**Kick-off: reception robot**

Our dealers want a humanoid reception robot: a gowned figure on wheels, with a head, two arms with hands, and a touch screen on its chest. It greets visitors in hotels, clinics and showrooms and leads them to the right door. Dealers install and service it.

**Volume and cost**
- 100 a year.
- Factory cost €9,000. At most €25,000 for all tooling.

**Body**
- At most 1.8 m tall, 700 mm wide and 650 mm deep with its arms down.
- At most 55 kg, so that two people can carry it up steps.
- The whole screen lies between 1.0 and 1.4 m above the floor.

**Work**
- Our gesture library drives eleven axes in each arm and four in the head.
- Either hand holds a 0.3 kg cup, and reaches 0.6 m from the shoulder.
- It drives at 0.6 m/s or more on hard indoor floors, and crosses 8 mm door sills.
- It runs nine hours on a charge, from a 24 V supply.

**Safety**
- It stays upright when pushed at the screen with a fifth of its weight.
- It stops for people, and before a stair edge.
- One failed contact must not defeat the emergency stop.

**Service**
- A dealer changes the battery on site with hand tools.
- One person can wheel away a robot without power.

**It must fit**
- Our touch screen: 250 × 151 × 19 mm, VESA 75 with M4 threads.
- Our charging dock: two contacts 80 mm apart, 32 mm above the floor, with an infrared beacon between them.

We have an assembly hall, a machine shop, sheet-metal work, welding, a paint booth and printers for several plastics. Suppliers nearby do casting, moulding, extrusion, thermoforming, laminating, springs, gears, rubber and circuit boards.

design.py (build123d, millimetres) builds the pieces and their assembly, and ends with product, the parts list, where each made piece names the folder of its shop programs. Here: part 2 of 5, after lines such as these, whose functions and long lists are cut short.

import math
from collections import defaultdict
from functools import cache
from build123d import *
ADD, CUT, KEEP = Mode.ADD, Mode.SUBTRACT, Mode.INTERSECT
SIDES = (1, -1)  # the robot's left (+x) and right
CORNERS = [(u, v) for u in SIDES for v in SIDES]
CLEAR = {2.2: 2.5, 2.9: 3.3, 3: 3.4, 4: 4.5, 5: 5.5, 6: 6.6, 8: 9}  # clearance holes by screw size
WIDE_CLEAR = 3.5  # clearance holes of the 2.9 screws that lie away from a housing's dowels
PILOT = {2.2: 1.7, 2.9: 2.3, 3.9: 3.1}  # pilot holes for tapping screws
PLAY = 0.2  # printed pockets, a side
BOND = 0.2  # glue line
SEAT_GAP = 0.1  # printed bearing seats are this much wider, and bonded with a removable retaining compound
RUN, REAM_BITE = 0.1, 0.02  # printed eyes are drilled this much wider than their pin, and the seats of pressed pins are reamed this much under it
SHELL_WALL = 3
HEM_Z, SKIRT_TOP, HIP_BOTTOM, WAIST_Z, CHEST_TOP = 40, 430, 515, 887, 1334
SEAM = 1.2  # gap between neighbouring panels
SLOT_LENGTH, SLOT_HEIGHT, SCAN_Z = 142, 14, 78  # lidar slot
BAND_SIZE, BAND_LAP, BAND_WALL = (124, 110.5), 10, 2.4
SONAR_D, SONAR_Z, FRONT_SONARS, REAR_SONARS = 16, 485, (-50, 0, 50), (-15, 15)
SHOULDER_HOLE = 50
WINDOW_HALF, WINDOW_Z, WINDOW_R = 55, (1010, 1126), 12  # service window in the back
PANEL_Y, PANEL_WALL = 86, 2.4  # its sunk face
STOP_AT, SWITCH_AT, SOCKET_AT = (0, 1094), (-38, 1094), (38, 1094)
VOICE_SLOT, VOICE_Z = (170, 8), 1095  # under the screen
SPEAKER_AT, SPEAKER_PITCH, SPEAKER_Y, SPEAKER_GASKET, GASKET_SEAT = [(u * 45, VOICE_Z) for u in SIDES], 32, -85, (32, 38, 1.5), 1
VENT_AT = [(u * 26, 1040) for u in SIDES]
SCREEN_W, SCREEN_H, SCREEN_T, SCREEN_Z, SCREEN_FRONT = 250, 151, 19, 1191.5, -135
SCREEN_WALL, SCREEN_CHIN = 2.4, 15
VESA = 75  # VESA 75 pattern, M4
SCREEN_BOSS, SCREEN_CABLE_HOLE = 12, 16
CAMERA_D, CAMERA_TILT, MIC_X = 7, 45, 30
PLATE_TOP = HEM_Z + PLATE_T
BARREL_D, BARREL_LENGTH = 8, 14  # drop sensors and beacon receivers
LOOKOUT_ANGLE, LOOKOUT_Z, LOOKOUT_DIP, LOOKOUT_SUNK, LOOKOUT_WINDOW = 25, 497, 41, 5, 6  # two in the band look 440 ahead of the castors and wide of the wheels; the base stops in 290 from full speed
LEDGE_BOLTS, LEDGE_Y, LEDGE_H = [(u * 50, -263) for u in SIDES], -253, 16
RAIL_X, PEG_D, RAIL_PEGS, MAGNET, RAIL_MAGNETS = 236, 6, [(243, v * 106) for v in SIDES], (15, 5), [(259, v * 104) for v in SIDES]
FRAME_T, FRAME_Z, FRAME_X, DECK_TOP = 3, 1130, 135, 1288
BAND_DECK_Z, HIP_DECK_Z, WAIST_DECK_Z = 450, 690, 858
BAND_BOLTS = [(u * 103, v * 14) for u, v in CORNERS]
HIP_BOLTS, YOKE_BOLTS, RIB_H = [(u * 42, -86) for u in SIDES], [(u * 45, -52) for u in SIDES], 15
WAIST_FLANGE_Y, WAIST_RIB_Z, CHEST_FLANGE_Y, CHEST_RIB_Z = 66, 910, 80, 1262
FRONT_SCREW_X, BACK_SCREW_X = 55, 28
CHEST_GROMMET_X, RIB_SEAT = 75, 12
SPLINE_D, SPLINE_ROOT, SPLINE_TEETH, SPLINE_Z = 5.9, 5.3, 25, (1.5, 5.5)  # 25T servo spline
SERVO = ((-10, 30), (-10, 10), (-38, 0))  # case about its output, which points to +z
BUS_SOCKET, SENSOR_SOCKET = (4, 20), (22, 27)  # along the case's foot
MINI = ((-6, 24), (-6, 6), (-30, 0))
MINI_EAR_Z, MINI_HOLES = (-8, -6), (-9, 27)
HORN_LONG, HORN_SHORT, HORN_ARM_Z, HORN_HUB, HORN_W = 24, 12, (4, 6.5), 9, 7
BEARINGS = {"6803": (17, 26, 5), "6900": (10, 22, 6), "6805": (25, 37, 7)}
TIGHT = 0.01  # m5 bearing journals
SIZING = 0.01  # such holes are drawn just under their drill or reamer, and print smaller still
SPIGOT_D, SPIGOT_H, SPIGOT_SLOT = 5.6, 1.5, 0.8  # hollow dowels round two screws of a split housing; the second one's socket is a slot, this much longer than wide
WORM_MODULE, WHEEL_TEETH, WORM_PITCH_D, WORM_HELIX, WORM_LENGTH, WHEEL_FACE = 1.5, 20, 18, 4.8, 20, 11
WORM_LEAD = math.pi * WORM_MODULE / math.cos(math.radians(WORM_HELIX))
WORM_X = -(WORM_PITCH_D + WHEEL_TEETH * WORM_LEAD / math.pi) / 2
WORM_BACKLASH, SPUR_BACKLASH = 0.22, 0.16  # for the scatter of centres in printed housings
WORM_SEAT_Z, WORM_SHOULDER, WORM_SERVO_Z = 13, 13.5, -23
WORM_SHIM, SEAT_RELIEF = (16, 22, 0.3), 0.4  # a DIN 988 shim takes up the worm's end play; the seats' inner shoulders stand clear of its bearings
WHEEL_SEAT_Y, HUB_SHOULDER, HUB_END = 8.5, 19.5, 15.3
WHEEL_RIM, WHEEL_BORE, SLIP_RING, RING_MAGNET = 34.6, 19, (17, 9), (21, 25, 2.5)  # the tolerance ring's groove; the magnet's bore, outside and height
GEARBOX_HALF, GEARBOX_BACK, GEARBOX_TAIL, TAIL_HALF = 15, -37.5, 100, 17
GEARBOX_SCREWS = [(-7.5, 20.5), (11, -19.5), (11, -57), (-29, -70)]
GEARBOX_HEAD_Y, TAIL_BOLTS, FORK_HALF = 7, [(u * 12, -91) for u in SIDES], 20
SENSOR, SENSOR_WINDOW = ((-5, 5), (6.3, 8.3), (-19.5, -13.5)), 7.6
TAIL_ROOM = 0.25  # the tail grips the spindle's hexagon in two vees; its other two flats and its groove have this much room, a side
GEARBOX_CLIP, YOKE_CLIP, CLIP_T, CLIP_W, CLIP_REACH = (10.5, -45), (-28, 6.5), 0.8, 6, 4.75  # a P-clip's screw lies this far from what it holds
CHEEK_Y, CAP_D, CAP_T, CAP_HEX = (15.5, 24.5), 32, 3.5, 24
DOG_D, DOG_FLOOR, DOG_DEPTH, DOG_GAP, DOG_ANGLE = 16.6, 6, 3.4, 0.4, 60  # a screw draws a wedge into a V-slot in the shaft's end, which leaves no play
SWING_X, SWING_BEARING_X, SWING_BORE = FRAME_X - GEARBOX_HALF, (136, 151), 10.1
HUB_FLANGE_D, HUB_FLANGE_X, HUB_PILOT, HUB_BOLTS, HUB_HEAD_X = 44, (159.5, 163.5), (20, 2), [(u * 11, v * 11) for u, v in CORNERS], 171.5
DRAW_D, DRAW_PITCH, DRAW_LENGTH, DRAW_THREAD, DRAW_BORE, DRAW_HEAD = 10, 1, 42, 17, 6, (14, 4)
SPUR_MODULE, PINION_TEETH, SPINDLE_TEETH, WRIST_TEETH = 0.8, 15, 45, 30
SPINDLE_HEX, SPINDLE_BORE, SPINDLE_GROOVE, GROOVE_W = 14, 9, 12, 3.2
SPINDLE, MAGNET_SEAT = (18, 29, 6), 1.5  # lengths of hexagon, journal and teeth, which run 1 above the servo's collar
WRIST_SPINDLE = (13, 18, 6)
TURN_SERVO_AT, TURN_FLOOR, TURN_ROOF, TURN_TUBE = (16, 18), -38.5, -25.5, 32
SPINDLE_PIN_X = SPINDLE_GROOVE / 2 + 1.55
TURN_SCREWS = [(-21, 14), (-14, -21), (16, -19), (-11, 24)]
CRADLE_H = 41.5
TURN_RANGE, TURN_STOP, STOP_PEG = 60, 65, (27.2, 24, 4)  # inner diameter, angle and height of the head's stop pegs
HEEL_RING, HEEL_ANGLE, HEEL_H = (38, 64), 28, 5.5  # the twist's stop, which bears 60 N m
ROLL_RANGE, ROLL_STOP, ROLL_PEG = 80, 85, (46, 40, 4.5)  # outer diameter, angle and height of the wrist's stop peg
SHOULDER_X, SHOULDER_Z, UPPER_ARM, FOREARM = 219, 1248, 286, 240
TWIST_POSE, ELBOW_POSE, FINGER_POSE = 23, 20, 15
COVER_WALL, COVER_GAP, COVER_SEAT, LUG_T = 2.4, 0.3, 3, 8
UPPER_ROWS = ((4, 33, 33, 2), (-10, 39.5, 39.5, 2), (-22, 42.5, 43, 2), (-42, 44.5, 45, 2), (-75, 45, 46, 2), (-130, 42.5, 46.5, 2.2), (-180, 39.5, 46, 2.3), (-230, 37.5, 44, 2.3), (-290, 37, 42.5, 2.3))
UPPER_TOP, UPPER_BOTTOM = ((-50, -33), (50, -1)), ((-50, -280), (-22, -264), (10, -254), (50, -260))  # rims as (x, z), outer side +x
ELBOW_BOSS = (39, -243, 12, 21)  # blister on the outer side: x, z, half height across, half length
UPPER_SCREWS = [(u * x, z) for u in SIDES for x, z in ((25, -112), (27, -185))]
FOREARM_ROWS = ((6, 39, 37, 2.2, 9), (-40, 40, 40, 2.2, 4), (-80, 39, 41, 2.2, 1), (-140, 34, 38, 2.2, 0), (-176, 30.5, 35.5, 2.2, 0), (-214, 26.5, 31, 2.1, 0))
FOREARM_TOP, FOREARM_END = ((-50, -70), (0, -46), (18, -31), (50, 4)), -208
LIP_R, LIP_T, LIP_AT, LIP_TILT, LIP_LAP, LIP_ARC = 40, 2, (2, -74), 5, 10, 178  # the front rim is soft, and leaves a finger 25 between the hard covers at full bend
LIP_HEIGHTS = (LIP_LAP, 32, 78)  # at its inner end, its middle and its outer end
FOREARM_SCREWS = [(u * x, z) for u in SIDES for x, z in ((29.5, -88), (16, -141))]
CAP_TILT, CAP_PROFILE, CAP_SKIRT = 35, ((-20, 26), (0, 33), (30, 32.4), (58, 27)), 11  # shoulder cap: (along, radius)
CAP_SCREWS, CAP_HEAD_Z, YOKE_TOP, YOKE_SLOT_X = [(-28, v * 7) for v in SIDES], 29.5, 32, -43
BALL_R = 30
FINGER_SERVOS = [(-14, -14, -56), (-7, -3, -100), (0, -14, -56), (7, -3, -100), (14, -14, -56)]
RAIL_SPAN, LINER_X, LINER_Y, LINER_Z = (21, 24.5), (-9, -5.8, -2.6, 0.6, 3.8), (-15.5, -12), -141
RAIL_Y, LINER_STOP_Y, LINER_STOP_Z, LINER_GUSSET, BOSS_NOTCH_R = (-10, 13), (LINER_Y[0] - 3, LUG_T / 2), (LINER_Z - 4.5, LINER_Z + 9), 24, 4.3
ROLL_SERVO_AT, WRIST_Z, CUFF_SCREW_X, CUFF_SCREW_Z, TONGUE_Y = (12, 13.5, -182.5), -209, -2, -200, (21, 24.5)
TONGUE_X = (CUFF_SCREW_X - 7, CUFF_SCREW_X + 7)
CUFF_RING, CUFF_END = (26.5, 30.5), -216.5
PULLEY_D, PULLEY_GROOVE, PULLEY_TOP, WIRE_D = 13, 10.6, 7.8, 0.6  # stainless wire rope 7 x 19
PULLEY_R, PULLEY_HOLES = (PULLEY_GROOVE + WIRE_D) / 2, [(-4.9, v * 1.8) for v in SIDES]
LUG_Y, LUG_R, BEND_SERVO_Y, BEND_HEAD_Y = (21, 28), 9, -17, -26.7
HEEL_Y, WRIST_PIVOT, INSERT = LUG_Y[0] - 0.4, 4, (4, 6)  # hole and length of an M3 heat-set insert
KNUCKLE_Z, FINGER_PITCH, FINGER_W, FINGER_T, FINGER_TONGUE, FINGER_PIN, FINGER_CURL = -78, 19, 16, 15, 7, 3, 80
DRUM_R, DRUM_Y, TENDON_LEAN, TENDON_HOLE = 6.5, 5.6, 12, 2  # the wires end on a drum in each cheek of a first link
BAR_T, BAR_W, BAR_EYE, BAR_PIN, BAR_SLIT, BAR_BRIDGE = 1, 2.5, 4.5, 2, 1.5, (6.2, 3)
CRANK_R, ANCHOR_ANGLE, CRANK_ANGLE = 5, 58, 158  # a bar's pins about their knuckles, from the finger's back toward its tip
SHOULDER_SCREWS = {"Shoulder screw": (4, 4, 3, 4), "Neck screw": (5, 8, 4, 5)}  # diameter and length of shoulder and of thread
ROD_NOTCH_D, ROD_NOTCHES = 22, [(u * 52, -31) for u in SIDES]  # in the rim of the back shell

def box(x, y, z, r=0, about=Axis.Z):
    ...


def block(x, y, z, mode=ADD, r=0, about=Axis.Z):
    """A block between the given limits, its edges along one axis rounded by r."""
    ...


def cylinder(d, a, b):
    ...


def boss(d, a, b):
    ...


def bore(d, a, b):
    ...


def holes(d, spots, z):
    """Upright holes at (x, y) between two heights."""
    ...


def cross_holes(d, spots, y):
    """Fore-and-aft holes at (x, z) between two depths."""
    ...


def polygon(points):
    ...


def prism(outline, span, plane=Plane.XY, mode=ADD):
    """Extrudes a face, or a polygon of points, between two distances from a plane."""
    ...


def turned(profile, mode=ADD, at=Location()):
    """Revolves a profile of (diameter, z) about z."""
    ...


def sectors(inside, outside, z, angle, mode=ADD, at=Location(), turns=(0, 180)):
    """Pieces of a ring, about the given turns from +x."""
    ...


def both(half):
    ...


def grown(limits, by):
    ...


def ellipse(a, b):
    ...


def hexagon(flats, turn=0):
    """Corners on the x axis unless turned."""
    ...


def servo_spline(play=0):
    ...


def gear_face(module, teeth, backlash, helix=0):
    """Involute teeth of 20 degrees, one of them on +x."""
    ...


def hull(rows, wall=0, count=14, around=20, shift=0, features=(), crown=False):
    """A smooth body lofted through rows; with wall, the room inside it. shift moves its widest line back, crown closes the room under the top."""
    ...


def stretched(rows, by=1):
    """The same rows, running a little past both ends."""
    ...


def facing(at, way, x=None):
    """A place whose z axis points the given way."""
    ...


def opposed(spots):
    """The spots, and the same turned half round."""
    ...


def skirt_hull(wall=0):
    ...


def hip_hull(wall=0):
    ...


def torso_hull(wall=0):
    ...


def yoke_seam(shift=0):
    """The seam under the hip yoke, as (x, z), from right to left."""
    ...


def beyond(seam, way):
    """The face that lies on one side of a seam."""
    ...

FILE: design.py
def make_lidar_hood():
    """A black funnel from the lidar to the slot."""
    fan = lambda half: [(-half, -300), (half, -300), (half, -272), (half - 24, -246), (24 - half, -246), (-half, -272)]
    with BuildPart() as hood:
        prism(fan(SLOT_LENGTH / 2 + 4), (SCAN_Z - 10.5, SCAN_Z + 10.5))
        add(skirt_hull(SHELL_WALL + BOND), mode=KEEP)
        for half, y in fan(SLOT_LENGTH / 2)[1:4]:
            with BuildSketch(Plane.XZ.offset(-y)):
                with Locations((0, SCAN_Z)):
                    SlotOverall(2 * half, SLOT_HEIGHT)
        loft(ruled=True, mode=CUT)
    return hood.part


def make_panel_rail():
    """Its pegs stand in the plate and its magnets hold it down: the panel lifts off to change the battery."""
    with BuildPart() as rail:
        block((RAIL_X, 320), both(120), (PLATE_TOP, PLATE_TOP + LEDGE_H))
        add(skirt_hull(SHELL_WALL + BOND).rotate(Axis.Z, 180), mode=KEEP)
        prism([(RAIL_X, -94), (250, -80), (250, 80), (RAIL_X, 94)], (PLATE_TOP, PLATE_TOP + LEDGE_H), mode=CUT)
        holes(MAGNET[0] + 2 * BOND, RAIL_MAGNETS, (PLATE_TOP, PLATE_TOP + MAGNET[1]))
        for x, y in RAIL_PEGS:
            turned([(0, 0), (PEG_D, 0), (PEG_D, -5), (PEG_D - 2, -7), (0, -7)], at=Pos(x, y, PLATE_TOP))
    return rail.part


def sonar_place(angle, z=SONAR_Z):
    """On the band's outside, looking out; y is up."""
    (a, b), t = BAND_SIZE, math.radians(angle)
    return facing((a * math.sin(t), -b * math.cos(t), z), (b * math.sin(t), -a * math.cos(t), 0), (a * math.cos(t), b * math.sin(t), 0))


LOOKOUTS = [sonar_place(u * LOOKOUT_ANGLE, LOOKOUT_Z) * Rot(LOOKOUT_DIP, 0, 0) * Pos(0, 0, -LOOKOUT_SUNK) for u in SIDES]


def band_half(sonars, lookouts=()):
    """Drawn facing -y."""
    a, b = BAND_SIZE
    rows, seat = ((SKIRT_TOP - BAND_LAP, a, b, 2), (HIP_BOTTOM + BAND_LAP, a, b, 2)), BAND_DECK_Z + FRAME_T
    with BuildPart() as band:
        add(hull(rows, 0, 4, 36))
        add(hull(stretched(rows), BAND_WALL, 4, 36), mode=CUT)
        for lens in lookouts:
            add((lens * cylinder(BARREL_D + 5, (0, 0, 1 - BARREL_LENGTH), (0, 0, 12))) & hull(rows, 1, 4, 36))
            turned([(0, -BARREL_LENGTH), (BARREL_D + BOND, -BARREL_LENGTH), (BARREL_D + BOND, 0), (LOOKOUT_WINDOW, 0), (LOOKOUT_WINDOW, 12), (0, 12)], CUT, lens)
        for u in SIDES:
            block((u * 96, u * (a - 3.2)), both(22), (seat, seat + 7))
            block((u * 116, u * (a - 1.4)), both(14), (seat, seat + 7))
        block(both(200), (-200, -COVER_GAP / 2), (0, WAIST_Z), KEEP)
        holes(CLEAR[3] + PLAY, BAND_BOLTS, (seat, seat + 7))
        for angle in sonars:
            add(sonar_place(angle) * cylinder(SONAR_D + 8, (0, 0, -7), (0, 0, -1.2)))
            turned([(0, -8), (SONAR_D, -8), (SONAR_D, -1.5), (SONAR_D + 3.4, -1.5), (SONAR_D + 3.4, 1), (0, 1)], CUT, sonar_place(angle))
    return band.part


def make_band_front():
    return band_half(FRONT_SONARS, LOOKOUTS)


def make_band_rear():
    return band_half(REAR_SONARS)


def half_shell(body, z):
    """The front half of a hollow body between two heights."""
    add(body())
    block(both(300), (-300, -SEAM / 4), z, KEEP)
    add(body(SHELL_WALL), mode=CUT)


def make_hip_shell():
    with BuildPart() as shell:
        half_shell(hip_hull, (HIP_BOTTOM, WAIST_Z))
        prism(beyond(yoke_seam(), (0, 200)), (0, 200), Plane.XZ, CUT)
    return shell.part


def make_hip_yoke():
    with BuildPart() as shell:
        half_shell(hip_hull, (HIP_BOTTOM, WAIST_Z))
        prism(beyond(yoke_seam(SEAM), (0, -400)), (0, 200), Plane.XZ, CUT)
    return shell.part


def deck_rib(top, bolts):
    """Bonded into a hip panel, and screwed up against a deck."""
    inner = bolts[0][1] + 9
    with BuildPart() as rib:
        block(both(60), (-200, inner), (top - RIB_H, top))
        add(hip_hull(SHELL_WALL + BOND), mode=KEEP)
        block(both(30), (inner - 38, inner + 10), (top - RIB_H - 1, top + 1), CUT, r=8)
        holes(PILOT[3.9], bolts, (top - RIB_H, top))
    return rib.part


def make_hip_rib():
    return deck_rib(HIP_DECK_Z, HIP_BOLTS)


def make_yoke_rib():
    return deck_rib(WAIST_DECK_Z, YOKE_BOLTS)


def torso_half():
    half_shell(torso_hull, (WAIST_Z + SEAM / 2, CHEST_TOP))
    bore(SHOULDER_HOLE, (-200, 0, SHOULDER_Z), (200, 0, SHOULDER_Z))


CHEST_HOLES = [(SCREEN_BOSS + 2, u * VESA / 2, SCREEN_Z + v * VESA / 2) for u, v in CORNERS] + [(SCREEN_CABLE_HOLE, 0, SCREEN_Z)]
BACK_HOLES = [(9, u * BACK_SCREW_X, z) for u in SIDES for z in (WAIST_RIB_Z, CHEST_RIB_Z)]


def make_chest_shell():
    with BuildPart() as chest:
        torso_half()
        for d, x, z in CHEST_HOLES:
            bore(d, (x, -150, z), (x, -50, z))
        with BuildSketch(Plane.XZ):
            with Locations((0, VOICE_Z)):
                SlotOverall(*VOICE_SLOT)
        extrude(amount=150, mode=CUT)
    return chest.part


def make_back_shell():
    """Drawn as it is formed, facing -y."""
    with BuildPart() as back:
        torso_half()
        block(both(WINDOW_HALF), (-150, -50), WINDOW_Z, CUT, WINDOW_R, Axis.Y)
        for d, x, z in BACK_HOLES:
            bore(d, (x, -150, z), (x, -50, z))
        holes(ROD_NOTCH_D, ROD_NOTCHES, (CHEST_TOP - SHELL_WALL, CHEST_TOP + 1))
    return back.part


def torso_rib(flange_y, z):
    """Bonded into chest or back: the chest's screws come from inside, the back's from outside."""
    with BuildPart() as rib:
        block(both(FRONT_SCREW_X + 8), (-150, -flange_y), (z - 9, z + 9))
        add(torso_hull(SHELL_WALL + BOND), mode=KEEP)
        cross_holes(PILOT[3.9], [(u * FRONT_SCREW_X, z) for u in SIDES], (-flange_y - 11.5, -flange_y))
        cross_holes(CLEAR[3] + PLAY, [(u * BACK_SCREW_X, z) for u in SIDES], (-150, -flange_y))
        cross_holes(9, [(u * BACK_SCREW_X, z) for u in SIDES], (-150, -flange_y - RIB_SEAT))
    return rib.part


def make_waist_rib():
    return torso_rib(WAIST_FLANGE_Y, WAIST_RIB_Z)


def make_chest_rib():
    return torso_rib(CHEST_FLANGE_Y, CHEST_RIB_Z)


SPEAKER_SCREWS = [(x + u * SPEAKER_PITCH / 2, z + v * SPEAKER_PITCH / 2) for x, z in SPEAKER_AT for u, v in CORNERS]


def make_speaker_baffle():
    """Bonded behind the chest's slot. It parts the speakers' fronts from their backs, for which the torso is the box."""
    (length, height), (cone, gasket, _) = VOICE_SLOT, SPEAKER_GASKET
    plan = lambda half, y: [(-half, -150), (half, -150), (half, y + (half - 68) / 2), (68, y), (-68, y), (-half, y + (half - 68) / 2)]
    with BuildPart() as baffle:
        prism(plan(length / 2 + 5, SPEAKER_Y), (VOICE_Z - 22, VOICE_Z + 22))
        add(torso_hull(SHELL_WALL + BOND), mode=KEEP)
        prism(plan(length / 2, SPEAKER_Y - 3), (VOICE_Z - height / 2 - 1, VOICE_Z + height / 2 + 1), mode=CUT)
        cross_holes(cone, SPEAKER_AT, (-150, SPEAKER_Y))
        cross_holes(gasket + 1, SPEAKER_AT, (SPEAKER_Y - GASKET_SEAT, SPEAKER_Y))
        cross_holes(PILOT[2.2], SPEAKER_SCREWS, (SPEAKER_Y - 6, SPEAKER_Y))
    return baffle.part


def make_service_panel():
    """A sunk tray behind the back's window, drawn facing -y."""
    inside = PANEL_WALL - PANEL_Y
    with BuildPart() as panel:
        block(both(WINDOW_HALF + 7), (-150, inside), (WINDOW_Z[0] - 7, WINDOW_Z[1] + 7), r=WINDOW_R + 7, about=Axis.Y)
        add(torso_hull(SHELL_WALL + BOND), mode=KEEP)
        block(both(WINDOW_HALF - 1), (-150, -PANEL_Y), (WINDOW_Z[0] + 1, WINDOW_Z[1] - 1), CUT, WINDOW_R, Axis.Y)
        for d, (x, z) in ((22.3, STOP_AT), (20, SWITCH_AT), (12.2, SOCKET_AT)):
            bore(d, (x, -PANEL_Y, z), (x, inside, z))
        with BuildSketch(Plane.XZ.offset(PANEL_Y)):  # air for the host
            with Locations(*VENT_AT):
                for row, length in ((-12, 20), (-6, 30), (0, 34), (6, 30), (12, 20)):
                    with Locations((0, row)):
                        SlotOverall(length, 3)
        extrude(amount=-PANEL_WALL, mode=CUT)
    return panel.part


CHIN_Z = SCREEN_Z - SCREEN_H / 2 - SCREEN_CHIN / 2
CAMERA_PLACE = Pos(0, SCREEN_FRONT + 2.6, CHIN_Z + 1) * Rot(CAMERA_TILT, 0, 0)
MIC_PLACE = facing((MIC_X, SCREEN_FRONT + 6.5, CHIN_Z), (0, -1, 0))


def make_screen_housing():
    half, low, high = SCREEN_W / 2 + PLAY, SCREEN_Z - SCREEN_H / 2 - PLAY, SCREEN_Z + SCREEN_H / 2 + PLAY
    floor = SCREEN_FRONT + SCREEN_T
    spots = [(x, z) for _, x, z in CHEST_HOLES[:4]]
    with BuildPart() as housing:
        block(both(half + SCREEN_WALL), (SCREEN_FRONT, floor + 3), (low - SCREEN_CHIN, high + SCREEN_WALL), r=4, about=Axis.Y)
        chamfer(housing.faces().sort_by(Axis.Y)[-1].edges(), 2)
        block(both(half), (SCREEN_FRONT, floor), (low, high), CUT)
        for x, z in spots:
            boss(SCREEN_BOSS, (x, floor, z), (x, -CHEST_FLANGE_Y, z))
        cross_holes(CLEAR[4], spots, (floor, -CHEST_FLANGE_Y))
        cross_holes(SCREEN_CABLE_HOLE + 8, [(0, SCREEN_Z)], (floor, floor + 3))
        add(CAMERA_PLACE * cylinder(CAMERA_D + BOND, (0, 0, -CAMERA_D), (0, 0, 12)), mode=CUT)
        block(both(2), (SCREEN_FRONT + 5.5, floor + 3), (CHIN_Z - 6, CHIN_Z), CUT)  # the camera's lead
        add(MIC_PLACE * cylinder(9.7 + BOND, (0, 0, -20), (0, 0, 4.5)), mode=CUT)
        add(MIC_PLACE * cylinder(2, (0, 0, 0), (0, 0, 8)), mode=CUT)
    return housing.part


# ---------------------------------------------------------------- worm gearbox of swing, lift and elbow

def spigot(at):
    turned([(3, 0), (SPIGOT_D, 0), (SPIGOT_D, SPIGOT_H - 0.4), (SPIGOT_D - 0.6, SPIGOT_H), (3, SPIGOT_H)], at=at)


def spigot_sockets(spots, plane, screw_depth):
    """The first dowel locates and the second only clocks, so its socket and screw hole are slots that point at the first."""
    first, second = map(Vector, spots)
    toward = math.degrees(math.atan2(first.Y - second.Y, first.X - second.X))
    for d, depth in ((SPIGOT_D + PLAY, math.copysign(SPIGOT_H + 0.3, screw_depth)), (CLEAR[2.9], screw_depth)):
        with BuildSketch(plane) as sockets:
            with Locations(first):
                Circle(d / 2)
            with Locations(second):
                SlotCenterToCenter(SPIGOT_SLOT, d, rotation=toward)
        extrude(sockets.sketch, depth, mode=CUT)


def gearbox_half(side):
    face, back = side * GEARBOX_HALF, GEARBOX_BACK
    _, wheel_seat, wheel_width = BEARINGS["6803"]
    _, worm_seat, worm_width = BEARINGS["6900"]
    seat_start, seat_end = WORM_SEAT_Z - SEAT_RELIEF, WORM_SEAT_Z + worm_width
    shim_end = seat_end + WORM_SHIM[2]
    with BuildPart() as half:
        with BuildSketch(Plane.XZ) as outline:
            Polygon((back, 22), (back, -73), (-HEEL_RING[1] / 2 - 1, 1 - GEARBOX_TAIL), (TAIL_HALF, 1 - GEARBOX_TAIL), (TAIL_HALF, -80), (15.5, -60), (15.5, 0), (-8, 22), align=None)
            fillet(outline.vertices().filter_by_position(Axis.X, back, back), 4)
            Circle(21)
            with Locations(GEARBOX_SCREWS[0]):
                Circle(4.3)
        extrude(amount=GEARBOX_HALF, both=True)
        block((back, 40), both(GEARBOX_HALF), (-GEARBOX_TAIL, 40), KEEP, r=8)
        boss(HUB_SHOULDER, (0, 0, -GEARBOX_TAIL), (0, 0, 1 - GEARBOX_TAIL))  # bears on the twist bearing's inner ring
        lip = WHEEL_SEAT_Y + wheel_width
        for d, reach in ((WHEEL_RIM + 1.4, WHEEL_FACE / 2 + 0.7), (wheel_seat + SEAT_GAP, lip), (wheel_seat - 2.4, GEARBOX_HALF)):
            bore(d, (0, -reach, 0), (0, reach, 0))
        turned([(0, WORM_SERVO_Z), (18, WORM_SERVO_Z), (18, -seat_end), (worm_seat, -seat_end), (worm_seat, -seat_start), (19, -seat_start), (19, -11), (23, -11), (23, 11),
                (19, 11), (19, seat_start), (worm_seat, seat_start), (worm_seat, shim_end), (17, shim_end), (17, seat_end + 1), (0, seat_end + 1)], CUT, Pos(WORM_X, 0, 0))
        add(Pos(WORM_X, 0, WORM_SERVO_Z) * box(*grown(SERVO, PLAY / 2)), mode=CUT)
        block((-23, 5), both(20), (-78, WORM_SERVO_Z + SERVO[2][0] + 4), CUT, 4, Axis.Y)  # plugs and cables
        block((-24, 0), both(20), (-50, -30), CUT, 4, Axis.Y)  # air for the servo
        pocket = grown(SENSOR, PLAY / 2)
        block(pocket[0], (0, side * (SENSOR[1][1] + BOND / 2)), pocket[2], CUT)
        block(both(SENSOR_WINDOW / 2), (0, side * (SENSOR[1][1] + BOND / 2)), (pocket[2][1], 0), CUT)  # open toward the magnet
        bore(3, (0, 0, -17), (0, face, -17))
        block(both(1.5), (face - side * 3, face), (-62, -17), CUT)  # the sensor's lead lies under the fork
        apex, flat = SPINDLE_HEX / 3 ** 0.5, SPINDLE_HEX / 2 + TAIL_ROOM
        vee = [(x, apex - abs(x) * math.tan(math.radians(30))) for x in (flat, 0, -flat)]
        prism(opposed(vee), (-GEARBOX_TAIL, SPINDLE[0] + TAIL_ROOM - GEARBOX_TAIL), mode=CUT)
        rib_z = SPINDLE[0] / 2 - GEARBOX_TAIL
        boss(17, (0, 0, rib_z - GROOVE_W / 2 + TAIL_ROOM), (0, 0, rib_z + GROOVE_W / 2 - TAIL_ROOM))  # rib in the spindle's groove
        bore(SPINDLE_GROOVE + 2 * TAIL_ROOM, (0, 0, rib_z - 3), (0, 0, rib_z + 3))
        bore(SPINDLE_BORE, (0, 0, rib_z), (0, 0, -70))
        cross_holes(CLEAR[4], TAIL_BOLTS, both(GEARBOX_HALF))
        sectors(*HEEL_RING, (-HEEL_H, 1), HEEL_ANGLE, at=Pos(0, 0, -GEARBOX_TAIL), turns=[180])  # the heel meets a post of the turn housing before the cable winds up
        cross_holes(PILOT[2.9], [GEARBOX_CLIP], (face - side * 9, face))
        prism([(face, 20), (face, 26), (face - side * 2, 26)], both(50), Plane.YZ, CUT)  # leads it into the fork
        block(both(50), (0, face), both(120), KEEP)
        dowels = GEARBOX_SCREWS[1::2]
        if side > 0:
            spigot_sockets(dowels, Plane.XZ, -face)
            cross_holes(WIDE_CLEAR, GEARBOX_SCREWS[::2], (0, face))
            cross_holes(6, GEARBOX_SCREWS[:3], (GEARBOX_HEAD_Y, face))
            cross_holes(6.5, dowels[1:], (GEARBOX_HEAD_Y, face))
        else:
            for x, z in dowels:
                spigot(facing((x, 0, z), (0, 1, 0)))
            cross_holes(PILOT[2.9], GEARBOX_SCREWS, (-12, 0))
    return half.part


def make_gearbox_case():
    return gearbox_half(-1)


def make_gearbox_lid():
    return gearbox_half(1)


WORM_TIP, WORM_ROOT = WORM_PITCH_D + 2 * WORM_MODULE, WORM_PITCH_D - 2.5 * WORM_MODULE
WORM_ROOT_W = WORM_LEAD / 2 - 2.5 * WORM_MODULE * math.tan(math.radians(20))
WORM_ENDS = (WORM_SERVO_Z + SPLINE_Z[0] + 0.3, WORM_SEAT_Z + BEARINGS["6900"][2])
WORM_SOCKET, WORM_CHAMFER = 5, 2.5


def make_worm():
    journal, half, (low, high) = BEARINGS["6900"][0] + TIGHT, WORM_LENGTH / 2, WORM_ENDS
    depth = (WORM_TIP - WORM_ROOT) / 2 + 0.2
    flare = WORM_ROOT_W / 2 + depth * math.tan(math.radians(20))
    groove = polygon([(WORM_ROOT / 2, 0, -WORM_ROOT_W / 2), (WORM_ROOT / 2 + depth, 0, -flare), (WORM_ROOT / 2 + depth, 0, flare), (WORM_ROOT / 2, 0, WORM_ROOT_W / 2)])
    one_turn = Solid.sweep(groove, Wire([Edge.make_helix(WORM_LEAD, WORM_LEAD, WORM_PITCH_D / 2)]), is_frenet=True)
    with BuildPart() as worm:
        turned([(0, low), (journal - 1, low), (journal, low + 0.5), (journal, -WORM_SEAT_Z), (WORM_SHOULDER, -WORM_SEAT_Z), (WORM_SHOULDER, -half), (WORM_TIP, WORM_CHAMFER - half),
                (WORM_TIP, half - WORM_CHAMFER), (WORM_SHOULDER, half), (WORM_SHOULDER, WORM_SEAT_Z), (journal, WORM_SEAT_Z), (journal, high - 0.5), (journal - 1, high), (0, high)], at=Rot(0, 0, 90))
        for k in range(-3, 3):
            add(Pos(0, 0, k * WORM_LEAD) * one_turn, mode=CUT, clean=False)
        add(cylinder(SPLINE_ROOT, (0, 0, low), (0, 0, low + WORM_SOCKET + 2)), mode=CUT, clean=False)
        add(Solid.extrude(Pos(0, 0, low) * polygon(servo_spline(0.06)), (0, 0, WORM_SOCKET)), mode=CUT, clean=False)
    return worm.part


def make_worm_wheel():
    """Its teeth are hollowed to the worm, and bear along a line."""
    pitch, hollow = WHEEL_TEETH * WORM_LEAD / 2 / math.pi, WORM_TIP / 2
    throat, twist = pitch + WORM_MODULE, math.degrees(math.tan(math.radians(WORM_HELIX)) / pitch)

    def gap(z):
        rise = hollow - math.sqrt(hollow ** 2 - z ** 2)
        teeth = gear_face(WORM_MODULE, WHEEL_TEETH, WORM_BACKLASH + 2 * math.pi * rise / WHEEL_TEETH, WORM_HELIX)
        way = (Rot(0, 0, 180 / WHEEL_TEETH) * Pos(1, 0)).position
        section = Face(Wire.make_circle(throat - 0.1)).cut(teeth).faces().sort_by_distance(way * pitch)[0]
        return Pos(0, 0, z) * Rot(0, 0, twist * z) * Pos(way * rise) * section.outer_wire()

    groove = Solid.make_loft([gap(k * (WHEEL_FACE + 0.2) / 4) for k in range(-2, 3)])
    with BuildPart() as wheel:
        Cylinder(WHEEL_RIM / 2, WHEEL_FACE)
        Torus(throat - 0.2 + hollow, hollow, mode=CUT)
        add([Rot(0, 0, 360 * k / WHEEL_TEETH) * groove for k in range(WHEEL_TEETH)], mode=CUT)
        mouth = [(WHEEL_BORE, WHEEL_FACE / 2 - 0.8), (WHEEL_BORE + 0.6, WHEEL_FACE / 2), (0, WHEEL_FACE / 2)]
        turned(mouth + [(d, -z) for d, z in mouth[::-1]], CUT)
    return wheel.part


SHAFT_JOURNAL, SHAFT_LAND, SHAFT_COLLAR, SHAFT_THREAD = BEARINGS["6803"][0] + TIGHT, WHEEL_BORE - 0.05, RING_MAGNET[0] - 0.1, 14
SHAFT_TIP = [(SHAFT_JOURNAL - 0.6, HUB_END), (SHAFT_JOURNAL, HUB_END - 0.3), (SHAFT_JOURNAL, WHEEL_SEAT_Y), (SHAFT_LAND, WHEEL_SEAT_Y)]
COLLAR_SPAN = (-WHEEL_FACE / 2 - RING_MAGNET[2], -WHEEL_FACE / 2)
SLOT_Z = HUB_END - DOG_DEPTH
DOG_Z = (SLOT_Z + DOG_GAP, CHEEK_Y[0])


def dog_half(z):
    """Half the width of slot and wedge, z from the wheel's middle."""
    return DOG_FLOOR / 2 + (z - SLOT_Z) * math.tan(math.radians(DOG_ANGLE / 2))


def dog_slot(way=1):
    prism([(u * dog_half(z), way * z) for u, z in ((-1, SLOT_Z), (1, SLOT_Z), (1, HUB_END), (-1, HUB_END))], both(10), Plane.YZ, CUT)


def dog_flanks():
    tip, root = DOG_Z
    for u in SIDES:
        prism([(u * dog_half(tip), tip), (u * 10, tip), (u * 10, root), (u * dog_half(root), root)], both(10), Plane.YZ, CUT)


def wheel_shaft():
    """Two journals, the groove of the tolerance ring, and a collar for wheel and magnet."""
    (groove, width), (back, face) = SLIP_RING, COLLAR_SPAN
    seat = [(SHAFT_LAND, width / 2), (groove, width / 2), (groove, -width / 2), (SHAFT_LAND, -width / 2), (SHAFT_LAND, face), (SHAFT_COLLAR, face), (SHAFT_COLLAR, back), (SHAFT_LAND, back)]
    turned([(0, HUB_END), *SHAFT_TIP, *seat, *[(d, -z) for d, z in SHAFT_TIP[::-1]], (0, -HUB_END)])


def make_joint_shaft():
    with BuildPart() as shaft:
        wheel_shaft()
        bore(4.2, (0, 0, -HUB_END), (0, 0, HUB_END))
        for u in SIDES:
            dog_slot(u)
            bore(5, (0, 0, u * HUB_END), (0, 0, u * (HUB_END - SHAFT_THREAD)))
    return shaft.part


def make_swing_shaft():
    with BuildPart() as shaft:
        wheel_shaft()
        bore(SWING_BORE, (0, 0, -HUB_END), (0, 0, HUB_END))
        dog_slot()
    return shaft.part


HUB_JOURNAL, HUB_BACK, HUB_FACE = BEARINGS["6805"][0] - 0.03, *(x - SWING_X for x in HUB_FLANGE_X)
HUB_OUTSIDE = [(DOG_D - 0.6, DOG_Z[0]), (DOG_D, DOG_Z[0] + 0.3), (DOG_D, DOG_Z[1]), (HUB_JOURNAL - 1, DOG_Z[1]), (HUB_JOURNAL, DOG_Z[1] + 0.5), (HUB_JOURNAL, HUB_BACK), (HUB_FLANGE_D, HUB_BACK)]
HUB_THREAD_END, HUB_MOUTH = DRAW_LENGTH - HUB_END + 2, 11


def make_yoke_hub():
    """From the swing shaft's slot through the shoulder bearings to the yoke; z counts from the wheel's middle."""
    pilot, depth = HUB_PILOT
    with BuildPart() as hub:
        turned([(0, DOG_Z[0]), *HUB_OUTSIDE, (HUB_FLANGE_D, HUB_FACE), (pilot, HUB_FACE), (pilot, HUB_FACE - depth), (HUB_MOUTH, HUB_FACE - depth), (0, HUB_FACE - depth - HUB_MOUTH / 2)])
        bore(DRAW_D - DRAW_PITCH, (0, 0, 0), (0, 0, HUB_FACE))
        bore(DRAW_D, (0, 0, 0), (0, 0, HUB_THREAD_END))
        dog_flanks()
        holes(4, HUB_BOLTS, (HUB_BACK, HUB_FACE))
    return hub.part


def make_draw_screw():
    """Hollow for the arm's cable."""
    flats, height = DRAW_HEAD
    with BuildPart() as screw:
        prism(hexagon(flats), (0, height))
        turned([(0, -DRAW_LENGTH), (DRAW_D - 1.4, -DRAW_LENGTH), (DRAW_D, 0.7 - DRAW_LENGTH), (DRAW_D, 0), (0, 0)])
        bore(DRAW_BORE, (0, 0, -DRAW_LENGTH), (0, 0, height))
        chamfer(screw.edges().filter_by(GeomType.CIRCLE).filter_by(lambda e: abs(2 * e.radius - DRAW_BORE) < 0.01), 0.5)
    return screw.part


CAP_TOP, CAP_SINK = CHEEK_Y[1] + CAP_T, 2.24 * 5

CAP_OUTSIDE = [(DOG_D - 0.6, DOG_Z[0]), (DOG_D, DOG_Z[0] + 0.3), (DOG_D, CHEEK_Y[0]), (CAP_HEX - 1, CHEEK_Y[0]), (CAP_HEX + 4, CHEEK_Y[0] + 1.5), (CAP_HEX + 4, CHEEK_Y[1]), (CAP_D, CHEEK_Y[1])]


def make_joint_cap():
    """Its hexagon is bedded in a cheek of the fork, and its wedge in the shaft; z counts from the wheel's middle."""
    with BuildPart() as cap:
        turned([(CLEAR[5], DOG_Z[0]), *CAP_OUTSIDE, (CAP_D, CAP_TOP - 1.5), (CAP_D - 3, CAP_TOP), (CAP_SINK, CAP_TOP), (CLEAR[5], CAP_TOP - (CAP_SINK - CLEAR[5]) / 2)])
        with BuildSketch(Plane.XY.offset(CHEEK_Y[0])):
            Circle(CAP_D / 2)
            RegularPolygon(CAP_HEX / 2, 6, major_radius=False, mode=CUT)
        extrude(amount=CHEEK_Y[1] - CHEEK_Y[0], mode=CUT)
        dog_flanks()
    return cap.part


# ---------------------------------------------------------------- spur stage of twist, head yaw and wrist roll

def spindle(teeth, lengths, magnet=False):
    flats, journal, face = lengths
    seat = BEARINGS["6803"][0] + TIGHT
    with BuildPart() as part:
        prism(gear_face(SPUR_MODULE, teeth, SPUR_BACKLASH), (-journal - 1 - face, -journal - 1))
        turned([(0, -journal - 1), (HUB_SHOULDER, -journal - 1), (HUB_SHOULDER, -journal), (seat, -journal), (seat, 0), (0, 0)])
        prism(hexagon(SPINDLE_HEX, 30), (0, flats))
        low, high = (flats - GROOVE_W) / 2, (flats + GROOVE_W) / 2
        turned([(SPINDLE_GROOVE, low), (18, low), (18, high), (SPINDLE_GROOVE, high)], CUT)
        turned([(15, flats), (18, flats - 1.5), (18, flats)], CUT)
        bore(SPINDLE_BORE, (0, 0, -journal - 1 - face), (0, 0, flats))
        if magnet:
            bore(RING_MAGNET[1] + SEAT_GAP, (0, 0, -journal - 1 - face), (0, 0, MAGNET_SEAT - journal - 1 - face))
    return part.part


def make_spindle():
    return spindle(SPINDLE_TEETH, SPINDLE, magnet=True)


def make_wrist_spindle():
    return spindle(WRIST_TEETH, WRIST_SPINDLE)


def bearing_seats(journal):
    """Two 6803 seats with a shoulder between them, from z = -1 to -journal."""
    seat, width = BEARINGS["6803"][1] + SEAT_GAP, BEARINGS["6803"][2]
    return [(0, -1), (seat + 1, -1), (seat, -1.5), (seat, -1 - width), (seat - 2.4, -1 - width), (seat - 2.4, width - journal), (seat, width - journal),
            (seat, 0.5 - journal), (seat + 1, -journal), (0, -journal)]


def spindle_socket(lengths, at, pin_length):
    """The hexagon socket for a spindle, and the hole for the pin that lies in its groove."""
    add(at * Solid.extrude(polygon(hexagon(SPINDLE_HEX + 0.1, 30)), (0, 0, lengths[0] + PLAY)), mode=CUT)
    add(at * cylinder(3, (SPINDLE_PIN_X, -pin_length, lengths[0] / 2), (SPINDLE_PIN_X, pin_length, lengths[0] / 2)), mode=CUT)


def turn_outline(span):
    boss(52, (0, 0, span[0]), (0, 0, span[1]))
    block((3, 29), (-15, 31), span, r=7)
    for x, y in TURN_SCREWS:
        boss(9, (x, y, span[0]), (x, y, span[1]))


def turn_housing():
    roof = -SPINDLE[1]
    turn_outline((TURN_FLOOR, TURN_ROOF))
    boss(TURN_TUBE, (0, 0, roof), (0, 0, -1))
    turned(bearing_seats(SPINDLE[1]), CUT)
    holes(40, [(0, 0)], (TURN_FLOOR, roof))
    holes(16, [TURN_SERVO_AT], (TURN_FLOOR, roof + 1))
    holes(WIDE_CLEAR, TURN_SCREWS[1::2], (TURN_FLOOR, 0))
    spigot_sockets(TURN_SCREWS[::2], Plane.XY.offset(TURN_FLOOR), TURN_ROOF - TURN_FLOOR)


def make_turn_housing():
    """Of the upper arm's twist, with lugs for the covers and two stop posts."""
    (lug_x, lug_z), foot = (UPPER_SCREWS[0][0], UPPER_SCREWS[0][1] + GEARBOX_TAIL), -HEEL_H - 1
    with BuildPart() as housing:
        block(both(lug_x + 4.5), both(LUG_T / 2), (-SPINDLE[1], lug_z + 4.5), r=2, about=Axis.Y)
        block(both(9), both(HEEL_RING[1] / 2 + 0.5), (-SPINDLE[1], foot), r=2)
        sectors(*HEEL_RING, (foot, 0), 180 - 2 * TURN_STOP - HEEL_ANGLE, turns=(90, 270))
        holes(7, TURN_SCREWS, (TURN_ROOF, foot))  # room for the screws' heads
        turn_housing()
        cross_holes(CLEAR[2.9], [(u * lug_x, lug_z) for u in SIDES], both(LUG_T))
    return housing.part


def make_yaw_housing():
    with BuildPart() as housing:
        turn_housing()
        sectors(STOP_PEG[0], TURN_TUBE, (-1, STOP_PEG[2]), STOP_PEG[1])
    return housing.part


TURN_SERVO = Pos(*TURN_SERVO_AT, TURN_FLOOR) * Rot(0, 0, -90)
TURN_SENSOR_X = -sum(RING_MAGNET[:2]) / 4
TURN_SENSOR = facing((TURN_SENSOR_X, 0, TURN_FLOOR - 1), (1, 0, 0), (0, 1, 0)) * Pos(*(-sum(span) / 2 for span in SENSOR))


@cache
def cradle():
    """Holds the servo under a turn housing."""
    floor = TURN_FLOOR - CRADLE_H
    with BuildPart() as part:
        turn_outline((TURN_FLOOR - 4, TURN_FLOOR))
        turn_outline((floor, floor + 3.5))
        block((3, 29), (-15, 31), (floor, TURN_FLOOR), r=7)
        for x, y in TURN_SCREWS:
            boss(9, (x, y, floor), (x, y, TURN_FLOOR))
        add(TURN_SERVO * box(*grown(SERVO[:2], PLAY / 2), SERVO[2], r=1), mode=CUT)
        for v, end in ((1, BUS_SOCKET[1]), (-1, SENSOR_SOCKET[1])):  # a window in wall and floor at each side's sockets
            add(TURN_SERVO * box((BUS_SOCKET[0] - 1, end + 0.5), (v * 4, v * 14), (-CRADLE_H, -22)), mode=CUT)
        with BuildSketch(Plane(TURN_SERVO)):  # lead-in for the servo
            with Locations((sum(SERVO[0]) / 2, 0)):
                RectangleRounded(SERVO[0][1] - SERVO[0][0] + 1.2, SERVO[1][1] - SERVO[1][0] + 1.2, 1.5)
        extrude(amount=-0.6, taper=45, mode=CUT)
        add(TURN_SENSOR * box(*grown(SENSOR, PLAY / 2)), mode=CUT)
        holes(3, [(TURN_SENSOR_X, 0)], (TURN_FLOOR - 4, TURN_FLOOR))
        holes(SPINDLE_BORE + 1, [(0, 0)], (floor, TURN_FLOOR))
        for x, y in TURN_SCREWS[::2]:
            spigot(Pos(x, y, TURN_FLOOR))
        holes(PILOT[2.9], TURN_SCREWS, (TURN_FLOOR - 12, TURN_FLOOR))
    return part.part


# ---------------------------------------------------------------- shoulder and upper arm

def make_yoke():
    """About the shoulder's centre; the chest lies at -x."""
    neck, root = HUB_FLANGE_X[1] - SHOULDER_X, YOKE_SLOT_X - 5
    pilot, socket = HUB_PILOT[0] - PLAY, neck - HUB_PILOT[1] + 0.3
    along_x = Rot(0, 90, 0)
    with BuildPart() as yoke:
        Sphere(BALL_R, rotation=(90, 0, 0))
        with BuildSketch(Plane.YZ.offset(root)):
            with Locations((0, 6)):
                Circle(26.5)
        with BuildSketch(Plane.YZ.offset(-12)):
            with Locations((0, 2)):
                Circle(24)
        loft()
        block((root, -20), both(13), (10, YOKE_TOP), r=3)
        block(both(90), both(CHEEK_Y[1]), (-40, YOKE_TOP), KEEP)
        block((YOKE_SLOT_X, 40), both(CHEEK_Y[0]), (-40, 27), CUT)
        block((-20, 40), both(CHEEK_Y[0]), (0, 40), CUT)
        turned([(0, socket), (pilot - 1, socket), (pilot, socket + 0.5), (pilot, neck), (HUB_FLANGE_D, neck), (HUB_FLANGE_D, root), (0, root)], at=along_x)
        prism(hexagon(CAP_HEX + BOND), both(30), Plane.XZ, CUT)
        for y, z in HUB_BOLTS:
            bore(CLEAR[4], (neck, y, z), (YOKE_SLOT_X, y, z))
            bore(7.6, (HUB_HEAD_X - SHOULDER_X, y, z), (YOKE_SLOT_X, y, z))
        way = [(socket, 4), (neck + 2, 6), (root, 30), (YOKE_SLOT_X + 10, 30), (YOKE_SLOT_X + 8, CHEEK_Y[1]), (YOKE_SLOT_X + 1, CHEEK_Y[0] - 1)]
        prism(way + [(x, -y) for x, y in way[::-1]], both(3.5), mode=CUT)  # cable ways, open to the fork
        cross_holes(PILOT[2.9], [YOKE_CLIP], both(CHEEK_Y[1]))
        holes(CLEAR[2.9], CAP_SCREWS, (20, YOKE_TOP))
        holes(6, CAP_SCREWS, (20, CAP_HEAD_Z))
    return yoke.part


def make_shoulder_cap():
    tilt = Rot(0, CAP_TILT, 0)

    def barrel(wall):
        (x0, r0), (x1, r1), (x2, r2), (x3, r3) = [(-t, r - wall) for t, r in CAP_PROFILE]
        r0 = math.sqrt(r1 ** 2 - x0 ** 2)
        edges = [Edge.make_three_point_arc((x0, r0), (x0 / 2, math.sqrt(r1 ** 2 - x0 ** 2 / 4)), (x1, r1)), Edge.make_three_point_arc((x1, r1), (x2, r2), (x3, r3)),
                 *Wire.make_polygon([(x3, r3), (x3, 0), (x0, 0), (x0, r0)], close=False).edges()]
        return tilt * Solid.revolve(Face(Wire(edges)), 180, Axis.X)

    with BuildPart() as cap:
        block((-34, -22), both(12), (YOKE_TOP, 70), r=4)
        add(barrel(1), mode=KEEP)
        add(barrel(0).cut(barrel(COVER_WALL), tilt * box(both(90), both(50), (-5, CAP_SKIRT))))
        holes(PILOT[2.9], CAP_SCREWS, (YOKE_TOP, YOKE_TOP + 8))
        bore(CAP_D + 1, (0, -40, 0), (0, 40, 0))  # its rim follows the joint caps
    return cap.part


def make_arm_frame():
    """About the shoulder's centre: the twist servo's cradle, and a fork for the elbow gearbox."""
    floor, tail = TURN_FLOOR - CRADLE_H - GEARBOX_TAIL, GEARBOX_TAIL - UPPER_ARM
    lug_x, lug_z = UPPER_SCREWS[1]
    with BuildPart() as frame:
        add(Pos(0, 0, -GEARBOX_TAIL) * cradle())
        block(both(FORK_HALF), both(TAIL_HALF), (tail - 17, floor), r=3, about=Axis.X)
        block(both(lug_x + 4.5), both(LUG_T / 2), (lug_z - 4.5, floor), r=2, about=Axis.Y)
        block(both(GEARBOX_HALF), both(30), (tail - 20, tail), CUT)
        prism([(-GEARBOX_HALF - 1, tail - 17), (GEARBOX_HALF + 1, tail - 17), (GEARBOX_HALF, tail - 16), (-GEARBOX_HALF, tail - 16)], both(30), Plane.XZ, CUT)  # lead-in
        holes(SPINDLE_BORE + 1, [(0, 0)], (tail, floor + 4))
        for y, z in TAIL_BOLTS:
            bore(CLEAR[4], (-FORK_HALF, y, -UPPER_ARM - z), (FORK_HALF, y, -UPPER_ARM - z))
        cross_holes(CLEAR[2.9], [(u * lug_x, lug_z) for u in SIDES], both(LUG_T))
    return frame.part


def cover_bosses(outside, spots, way, split=0):
    """Bosses that meet the frame's lugs: the front cover (way -1) takes the threads, the rear one the heads."""
    start = split + way * LUG_T / 2
    for x, z in spots:
        add(cylinder(9.5 if way > 0 else 8, (x, start, z), (x, way * 120, z)) & outside)
    if way > 0:
        cross_holes(CLEAR[2.9], spots, (start, 120))
        cross_holes(6.2, spots, (start + COVER_SEAT, 120))
    else:
        cross_holes(PILOT[2.9], spots, (start - 10, start))


@cache
def upper_cover(way):
    x, z, across, along = ELBOW_BOSS
    blister = Solid.revolve(Face(Wire([Edge.make_ellipse(across, along, Plane.XZ, -90, 90), Edge.make_line((0, 0, along), (0, 0, -along))])), 360, Axis.Z)
    with BuildPart() as cover:
        add(hull(UPPER_ROWS, count=18))
        add(Pos(x, 0, z) * Rot(0, 0, 180) * blister)
        block(both(80), (way * COVER_GAP / 2, way * 80), (-300, 10), KEEP)
        add(hull(UPPER_ROWS, COVER_WALL, 18), mode=CUT)
        prism([*UPPER_TOP, (60, 20), (-60, 20)], both(80), Plane.XZ, CUT)
        prism([*UPPER_BOTTOM, (60, -260), (60, -300), (-60, -300)], both(80), Plane.XZ, CUT)
        if way < 0:  # room for the bent forearm
            bore(92, (0, -60, -UPPER_ARM), (0, 0, -UPPER_ARM))
        cover_bosses(hull(UPPER_ROWS, 1, 18), UPPER_SCREWS, way)
    return cover.part


def make_left_upper_arm_front():
    return upper_cover(-1)


def make_left_upper_arm_rear():
    return upper_cover(1)


def make_right_upper_arm_front():
    return mirror(upper_cover(-1), Plane.YZ)


def make_right_upper_arm_rear():
    return mirror(upper_cover(1), Plane.YZ)


# ---------------------------------------------------------------- forearm and wrist, about the elbow

def finger_servo_place(at):
    return facing(at, (0, -1, 0), (0, 0, -1))


ROLL_SERVO = facing(ROLL_SERVO_AT, (0, 0, -1), (0, -1, 0))
WRIST_PLACE = Pos(0, 0, WRIST_Z) * Rot(0, 180, 0)


def mini_servo_seat(at):
    """The window and the two pilot holes for a mini servo."""
    add(at * box(*grown(MINI, PLAY)), mode=CUT)
    add([at * cylinder(PILOT[2.2], (x, 0, MINI_EAR_Z[0] - 6), (x, 0, MINI_EAR_Z[0])) for x in MINI_HOLES], mode=CUT)


def make_forearm_frame():
    inner, outer = RAIL_SPAN
    bulkhead = ROLL_SERVO_AT[2] - MINI_EAR_Z[0]
    with BuildPart() as frame:
        Sphere(BALL_R, rotation=(0, 90, 0))
        turned([(0, -10), (46, -10), (56, -34), (56, -43), (0, -43)])
        block(both(CHEEK_Y[1]), both(40), (-50, 40), KEEP)
        block(both(CHEEK_Y[0]), both(40), (-27, 40), CUT)
        prism([(-27, -10), (-14, -43), (-40, -43), (-40, -10)], both(30), Plane.YZ, CUT)  # room for a finger in the crook
        prism(hexagon(CAP_HEX + BOND), both(30), Plane.YZ, CUT)
        for u in SIDES:
            block((u * inner, u * outer), RAIL_Y, (bulkhead, -40))
            prism([(LINER_STOP_Y[0], LINER_STOP_Z[1]), (RAIL_Y[0], LINER_STOP_Z[1]), (RAIL_Y[0], LINER_STOP_Z[1] + LINER_GUSSET)], (u * inner, u * outer), Plane.YZ)
            block((u * inner, u * (FOREARM_SCREWS[0][0] + 4.5)), both(LUG_T / 2), (FOREARM_SCREWS[0][1] - 4.5, FOREARM_SCREWS[0][1] + 4.5))
            block(TONGUE_X, (u * TONGUE_Y[0], u * TONGUE_Y[1]), (CUFF_SCREW_Z - 5, bulkhead))
        for _, y, z in FINGER_SERVOS[:2]:  # a bar under each row of ears
            for hole in MINI_HOLES:
                block(both(outer), (y - MINI_EAR_Z[0], y - MINI_EAR_Z[0] + 8), (z - hole - 4, z - hole + 4))
        block(both(outer), LINER_STOP_Y, LINER_STOP_Z)  # stop for the wire liners, from rail to rail
        for x, z in FOREARM_SCREWS[1::2]:  # the front cover's bosses reach into it
            block((x - BOSS_NOTCH_R, x + BOSS_NOTCH_R), (LINER_STOP_Y[0], -LUG_T / 2), (LINER_STOP_Z[0] - BOSS_NOTCH_R, z + BOSS_NOTCH_R), CUT, r=4, about=Axis.Y)
        prism(ellipse(30, 26.5), (bulkhead, bulkhead + 6), Plane.XY.rotated((0, 0, 90)))
        for at in FINGER_SERVOS:
            mini_servo_seat(finger_servo_place(at))
        mini_servo_seat(ROLL_SERVO)
        holes(TENDON_HOLE, [(x, y) for x in LINER_X for y in LINER_Y], LINER_STOP_Z)
        block((-10, 6), both(8), (bulkhead - 1, bulkhead + 7), CUT, r=2)
        cross_holes(CLEAR[2.9], FOREARM_SCREWS + [(CUFF_SCREW_X, CUFF_SCREW_Z)], both(30))
    return frame.part


def lip_place(side):
    return Pos(side * LIP_AT[0], 0, LIP_AT[1]) * Rot(0, side * LIP_TILT, 0)


def lip_height(angle):
    """At an angle from the front toward the outer side."""
    (inner, middle, outer), u = LIP_HEIGHTS, math.sin(math.radians(angle))
    return middle + (outer - inner) / 2 * u + ((outer + inner) / 2 - middle) * u * u


def elbow_lip(side):
    """Rubber sheet, rolled and bonded round the front cover's collar."""
    inside = LIP_R - LIP_T
    with BuildPart() as lip:
        sectors(2 * inside, 2 * LIP_R, (0, LIP_HEIGHTS[2] + 1), LIP_ARC, turns=[270])
        section = polygon([(inside - 1, 0, 0), (LIP_R + 1, 0, 0), (LIP_R + 1, 0, 80), (inside - 1, 0, 80)])
        loft([Pos(0, 0, lip_height(side * angle)) * Rot(0, 0, 270 + angle) * section for angle in range(-100, 101, 10)], mode=CUT)
    return lip.part


def make_left_elbow_lip():
    return elbow_lip(1)


def make_right_elbow_lip():
    return elbow_lip(-1)


@cache
def forearm_cover(way):
    with BuildPart() as cover:
        add(hull(FOREARM_ROWS))
        block(both(80), (way * COVER_GAP / 2, way * 80), (FOREARM_END, 3), KEEP)
        add(hull(FOREARM_ROWS, COVER_WALL), mode=CUT)
        if way < 0:  # it ends in a collar for the soft lip
            seat, at = 2 * (LIP_R - LIP_T) - BOND, lip_place(1)
            add(at * box(both(60), both(60), (0, 100)), mode=CUT)
            add((at * box(both(60), (-60, -1), (-COVER_WALL, 0))) & hull(FOREARM_ROWS, 1))
            add(at * (cylinder(seat, (0, 0, 0), (0, 0, LIP_LAP)) & box(both(60), (-60, -1), (0, LIP_LAP))))
            add(at * cylinder(seat - 2 * COVER_WALL, (0, 0, -COVER_WALL), (0, 0, LIP_LAP)), mode=CUT)
        prism([*FOREARM_TOP, (50, 20), (-50, 20)], both(80), Plane.XZ, CUT)
        cover_bosses(hull(FOREARM_ROWS, 1), FOREARM_SCREWS, way)
    return cover.part


def make_left_forearm_front():
    return forearm_cover(-1)


def make_left_forearm_rear():
    return forearm_cover(1)


def make_right_forearm_front():
    return mirror(forearm_cover(-1), Plane.YZ)


def make_right_forearm_rear():
    return mirror(forearm_cover(1), Plane.YZ)


def make_wrist_cuff():
    top = WRIST_Z + WRIST_SPINDLE[1]
    across = Plane.XY.rotated((0, 0, 90))
    with BuildPart() as cuff:
        prism(ellipse(*CUFF_RING[::-1]), (CUFF_END, FOREARM_END - COVER_GAP), across)
        chamfer(cuff.faces().sort_by(Axis.Z)[0].edges(), 1.5)
        boss(TURN_TUBE, (0, 0, WRIST_Z), (0, 0, top))
        block((TONGUE_X[0] - 3, TONGUE_X[1] + 3), both(TONGUE_Y[0] + 3), (WRIST_Z, top - 2))
        for u in SIDES:
            block(*grown([TONGUE_X], PLAY), (u * TONGUE_Y[0], u * 30), (CUFF_SCREW_Z - 5, top), CUT)
            bore(PILOT[2.9], (CUFF_SCREW_X, u * 14.5, CUFF_SCREW_Z), (CUFF_SCREW_X, u * 22, CUFF_SCREW_Z))
        turned(bearing_seats(WRIST_SPINDLE[1]), CUT, WRIST_PLACE)
        holes(28, [(0, 0)], (CUFF_END, WRIST_Z + 1))
        sectors(26, ROLL_PEG[0] + 1, (CUFF_END, CUFF_END + ROLL_PEG[2] + 0.5), 2 * ROLL_STOP + ROLL_PEG[1], CUT, turns=[270])  # track of the fork's stop peg
        for u in SIDES:  # the fork's pin is pushed in through these
            add(Rot(0, 0, u * TWIST_POSE) * WRIST_PLACE * cylinder(3.6, (SPINDLE_PIN_X, 0, WRIST_SPINDLE[0] / 2), (SPINDLE_PIN_X, 40, WRIST_SPINDLE[0] / 2)), mode=CUT)
        holes(8, [ROLL_SERVO_AT[:2]], (top - 3, top))  # clears the pinion's screw
    return cuff.part


def make_wrist_fork():
    """About the bend axis."""
    top, plate = FOREARM + WRIST_Z, (18, FOREARM + CUFF_END - 0.5)
    inner, outer = LUG_Y
    with BuildPart() as fork:
        with BuildSketch(Plane.XZ):
            Circle(LUG_R)
            Polygon((-LUG_R, 0), (LUG_R, 0), (LUG_R + 3, plate[0]), (-LUG_R - 3, plate[0]), align=None)
        extrude(amount=outer, both=True)
        block(both(20), both(inner), (-20, plate[0]), CUT)
        prism(ellipse(outer + 2.5, CUFF_RING[0] - 1), plate, Plane.XY.rotated((0, 0, 90)))
        turned([(0, plate[1]), (26, plate[1]), (26, top - 0.5), (HUB_SHOULDER, top - 0.5), (HUB_SHOULDER, top + 0.9), (0, top + 0.9)])
        sectors(24, ROLL_PEG[0], (plate[1], FOREARM + CUFF_END + ROLL_PEG[2]), ROLL_PEG[1], turns=[270])
        holes(BEARINGS["6803"][0] + PLAY, [(0, 0)], (top, top + 1))
        spindle_socket(WRIST_SPINDLE, Pos(0, 0, FOREARM) * WRIST_PLACE, 14)
        seat = BEND_SERVO_Y - HORN_ARM_Z[1]
        bore(HORN_HUB + PLAY, (0, seat, 0), (0, 0, 0))  # the horn slides up into the front lug
        block(both((HORN_HUB + PLAY) / 2), (seat, -inner), (-LUG_R, 0), CUT)
        block(both((HORN_W + PLAY) / 2), (seat, -inner), (0, HORN_SHORT + HORN_W / 2 + PLAY), CUT)
        bore(CLEAR[3], (0, -outer, 0), (0, 0, 0))
        bore(6.2, (0, -outer, 0), (0, BEND_HEAD_Y, 0))
        bore(WRIST_PIVOT + RUN - SIZING, (0, 0, 0), (0, outer, 0))
        bore(WRIST_PIVOT + 3.6, (0, HEEL_Y + SHOULDER_SCREWS["Shoulder screw"][1] - PLAY, 0), (0, outer, 0))
    return fork.part


def make_pulley():
    low = SPLINE_Z[0] + 0.3
    with BuildPart() as pulley:
        turned([(CLEAR[3], low), (PULLEY_D, low), (PULLEY_D, low + 1.5), (PULLEY_GROOVE, low + 1.5), (PULLEY_GROOVE, low + 4.5), (PULLEY_D, low + 4.5), (PULLEY_D, PULLEY_TOP), (CLEAR[3], PULLEY_TOP)])
        prism(servo_spline(0.06), (low, SPLINE_Z[1]), mode=CUT)
        holes(1, PULLEY_HOLES, (low + 3, PULLEY_TOP))  # each wire comes up through one, is pulled taut, and is clamped under the screw's washer
    return pulley.part


# ---------------------------------------------------------------- hand

def swept_neighbour(way):
    """What the next link (way -1) or the one before (way 1) sweeps about a knuckle, seen along the pin."""
    r, t = FINGER_T / 2 + 0.4, math.radians(FINGER_CURL + 3)
    along, side = Vector(-math.sin(t), way * math.cos(t)), Vector(-math.cos(t), -way * math.sin(t))
    bar = polygon([side * r, side * r + along * 20, Vector(-20, way * 20), Vector(r, way * 20), Vector(r, 0), Vector(0, 0)])
    return [Solid.extrude(Plane.XZ * face, (0, 1, 0)) for face in (bar, Face(Wire.make_circle(r)))]


def knuckle_room(way, y, at=Location()):
    for slab in swept_neighbour(way):
        add(at * Pos(0, y[0], 0) * Solid.extrude(slab.faces().sort_by(Axis.Y)[0], (0, y[1] - y[0], 0)), mode=CUT)


@cache
def finger_stock(length):
    """A bar of finger section from z = 0 to -length, with a barrel about each end."""
    with BuildPart() as stock:
        with BuildSketch(Plane.XZ):
            with Locations((0, -length / 2)):
                SlotCenterToCenter(length, FINGER_T, rotation=90)
        extrude(amount=FINGER_W / 2, both=True)
        fillet(stock.edges().filter_by(lambda e: abs(e.center().Y) > 1), 3)
    return stock.part


def about_knuckle(angle):
    return (Rot(0, angle, 0) * Pos(CRANK_R, 0, 0)).position


ANCHOR, CRANK = about_knuckle(ANCHOR_ANGLE), about_knuckle(CRANK_ANGLE)  # a bar runs from the tongue before its link to the cheeks after it


def pin_hole(d, at):
    add(at * cylinder(d - SIZING, (0, -FINGER_W / 2, 0), (0, FINGER_W / 2, 0)), mode=CUT)


def tongue(at):
    """Leaves the tongue of a knuckle, slit for the bars, with the hole that its pin is pressed into."""
    for y in ((-FINGER_W / 2 - 0.4, -FINGER_TONGUE / 2), (FINGER_TONGUE / 2, FINGER_W / 2 + 0.4)):
        knuckle_room(-1, y, at)
    add(at * box(both(9), both(BAR_SLIT / 2), (-9, 0)), mode=CUT)
    pin_hole(FINGER_PIN - REAM_BITE, at)


def clevis():
    span = both(FINGER_TONGUE / 2 + 0.3)
    knuckle_room(1, span)
    block(both(9), span, (-5, 0), CUT)
    pin_hole(FINGER_PIN + RUN, Location())
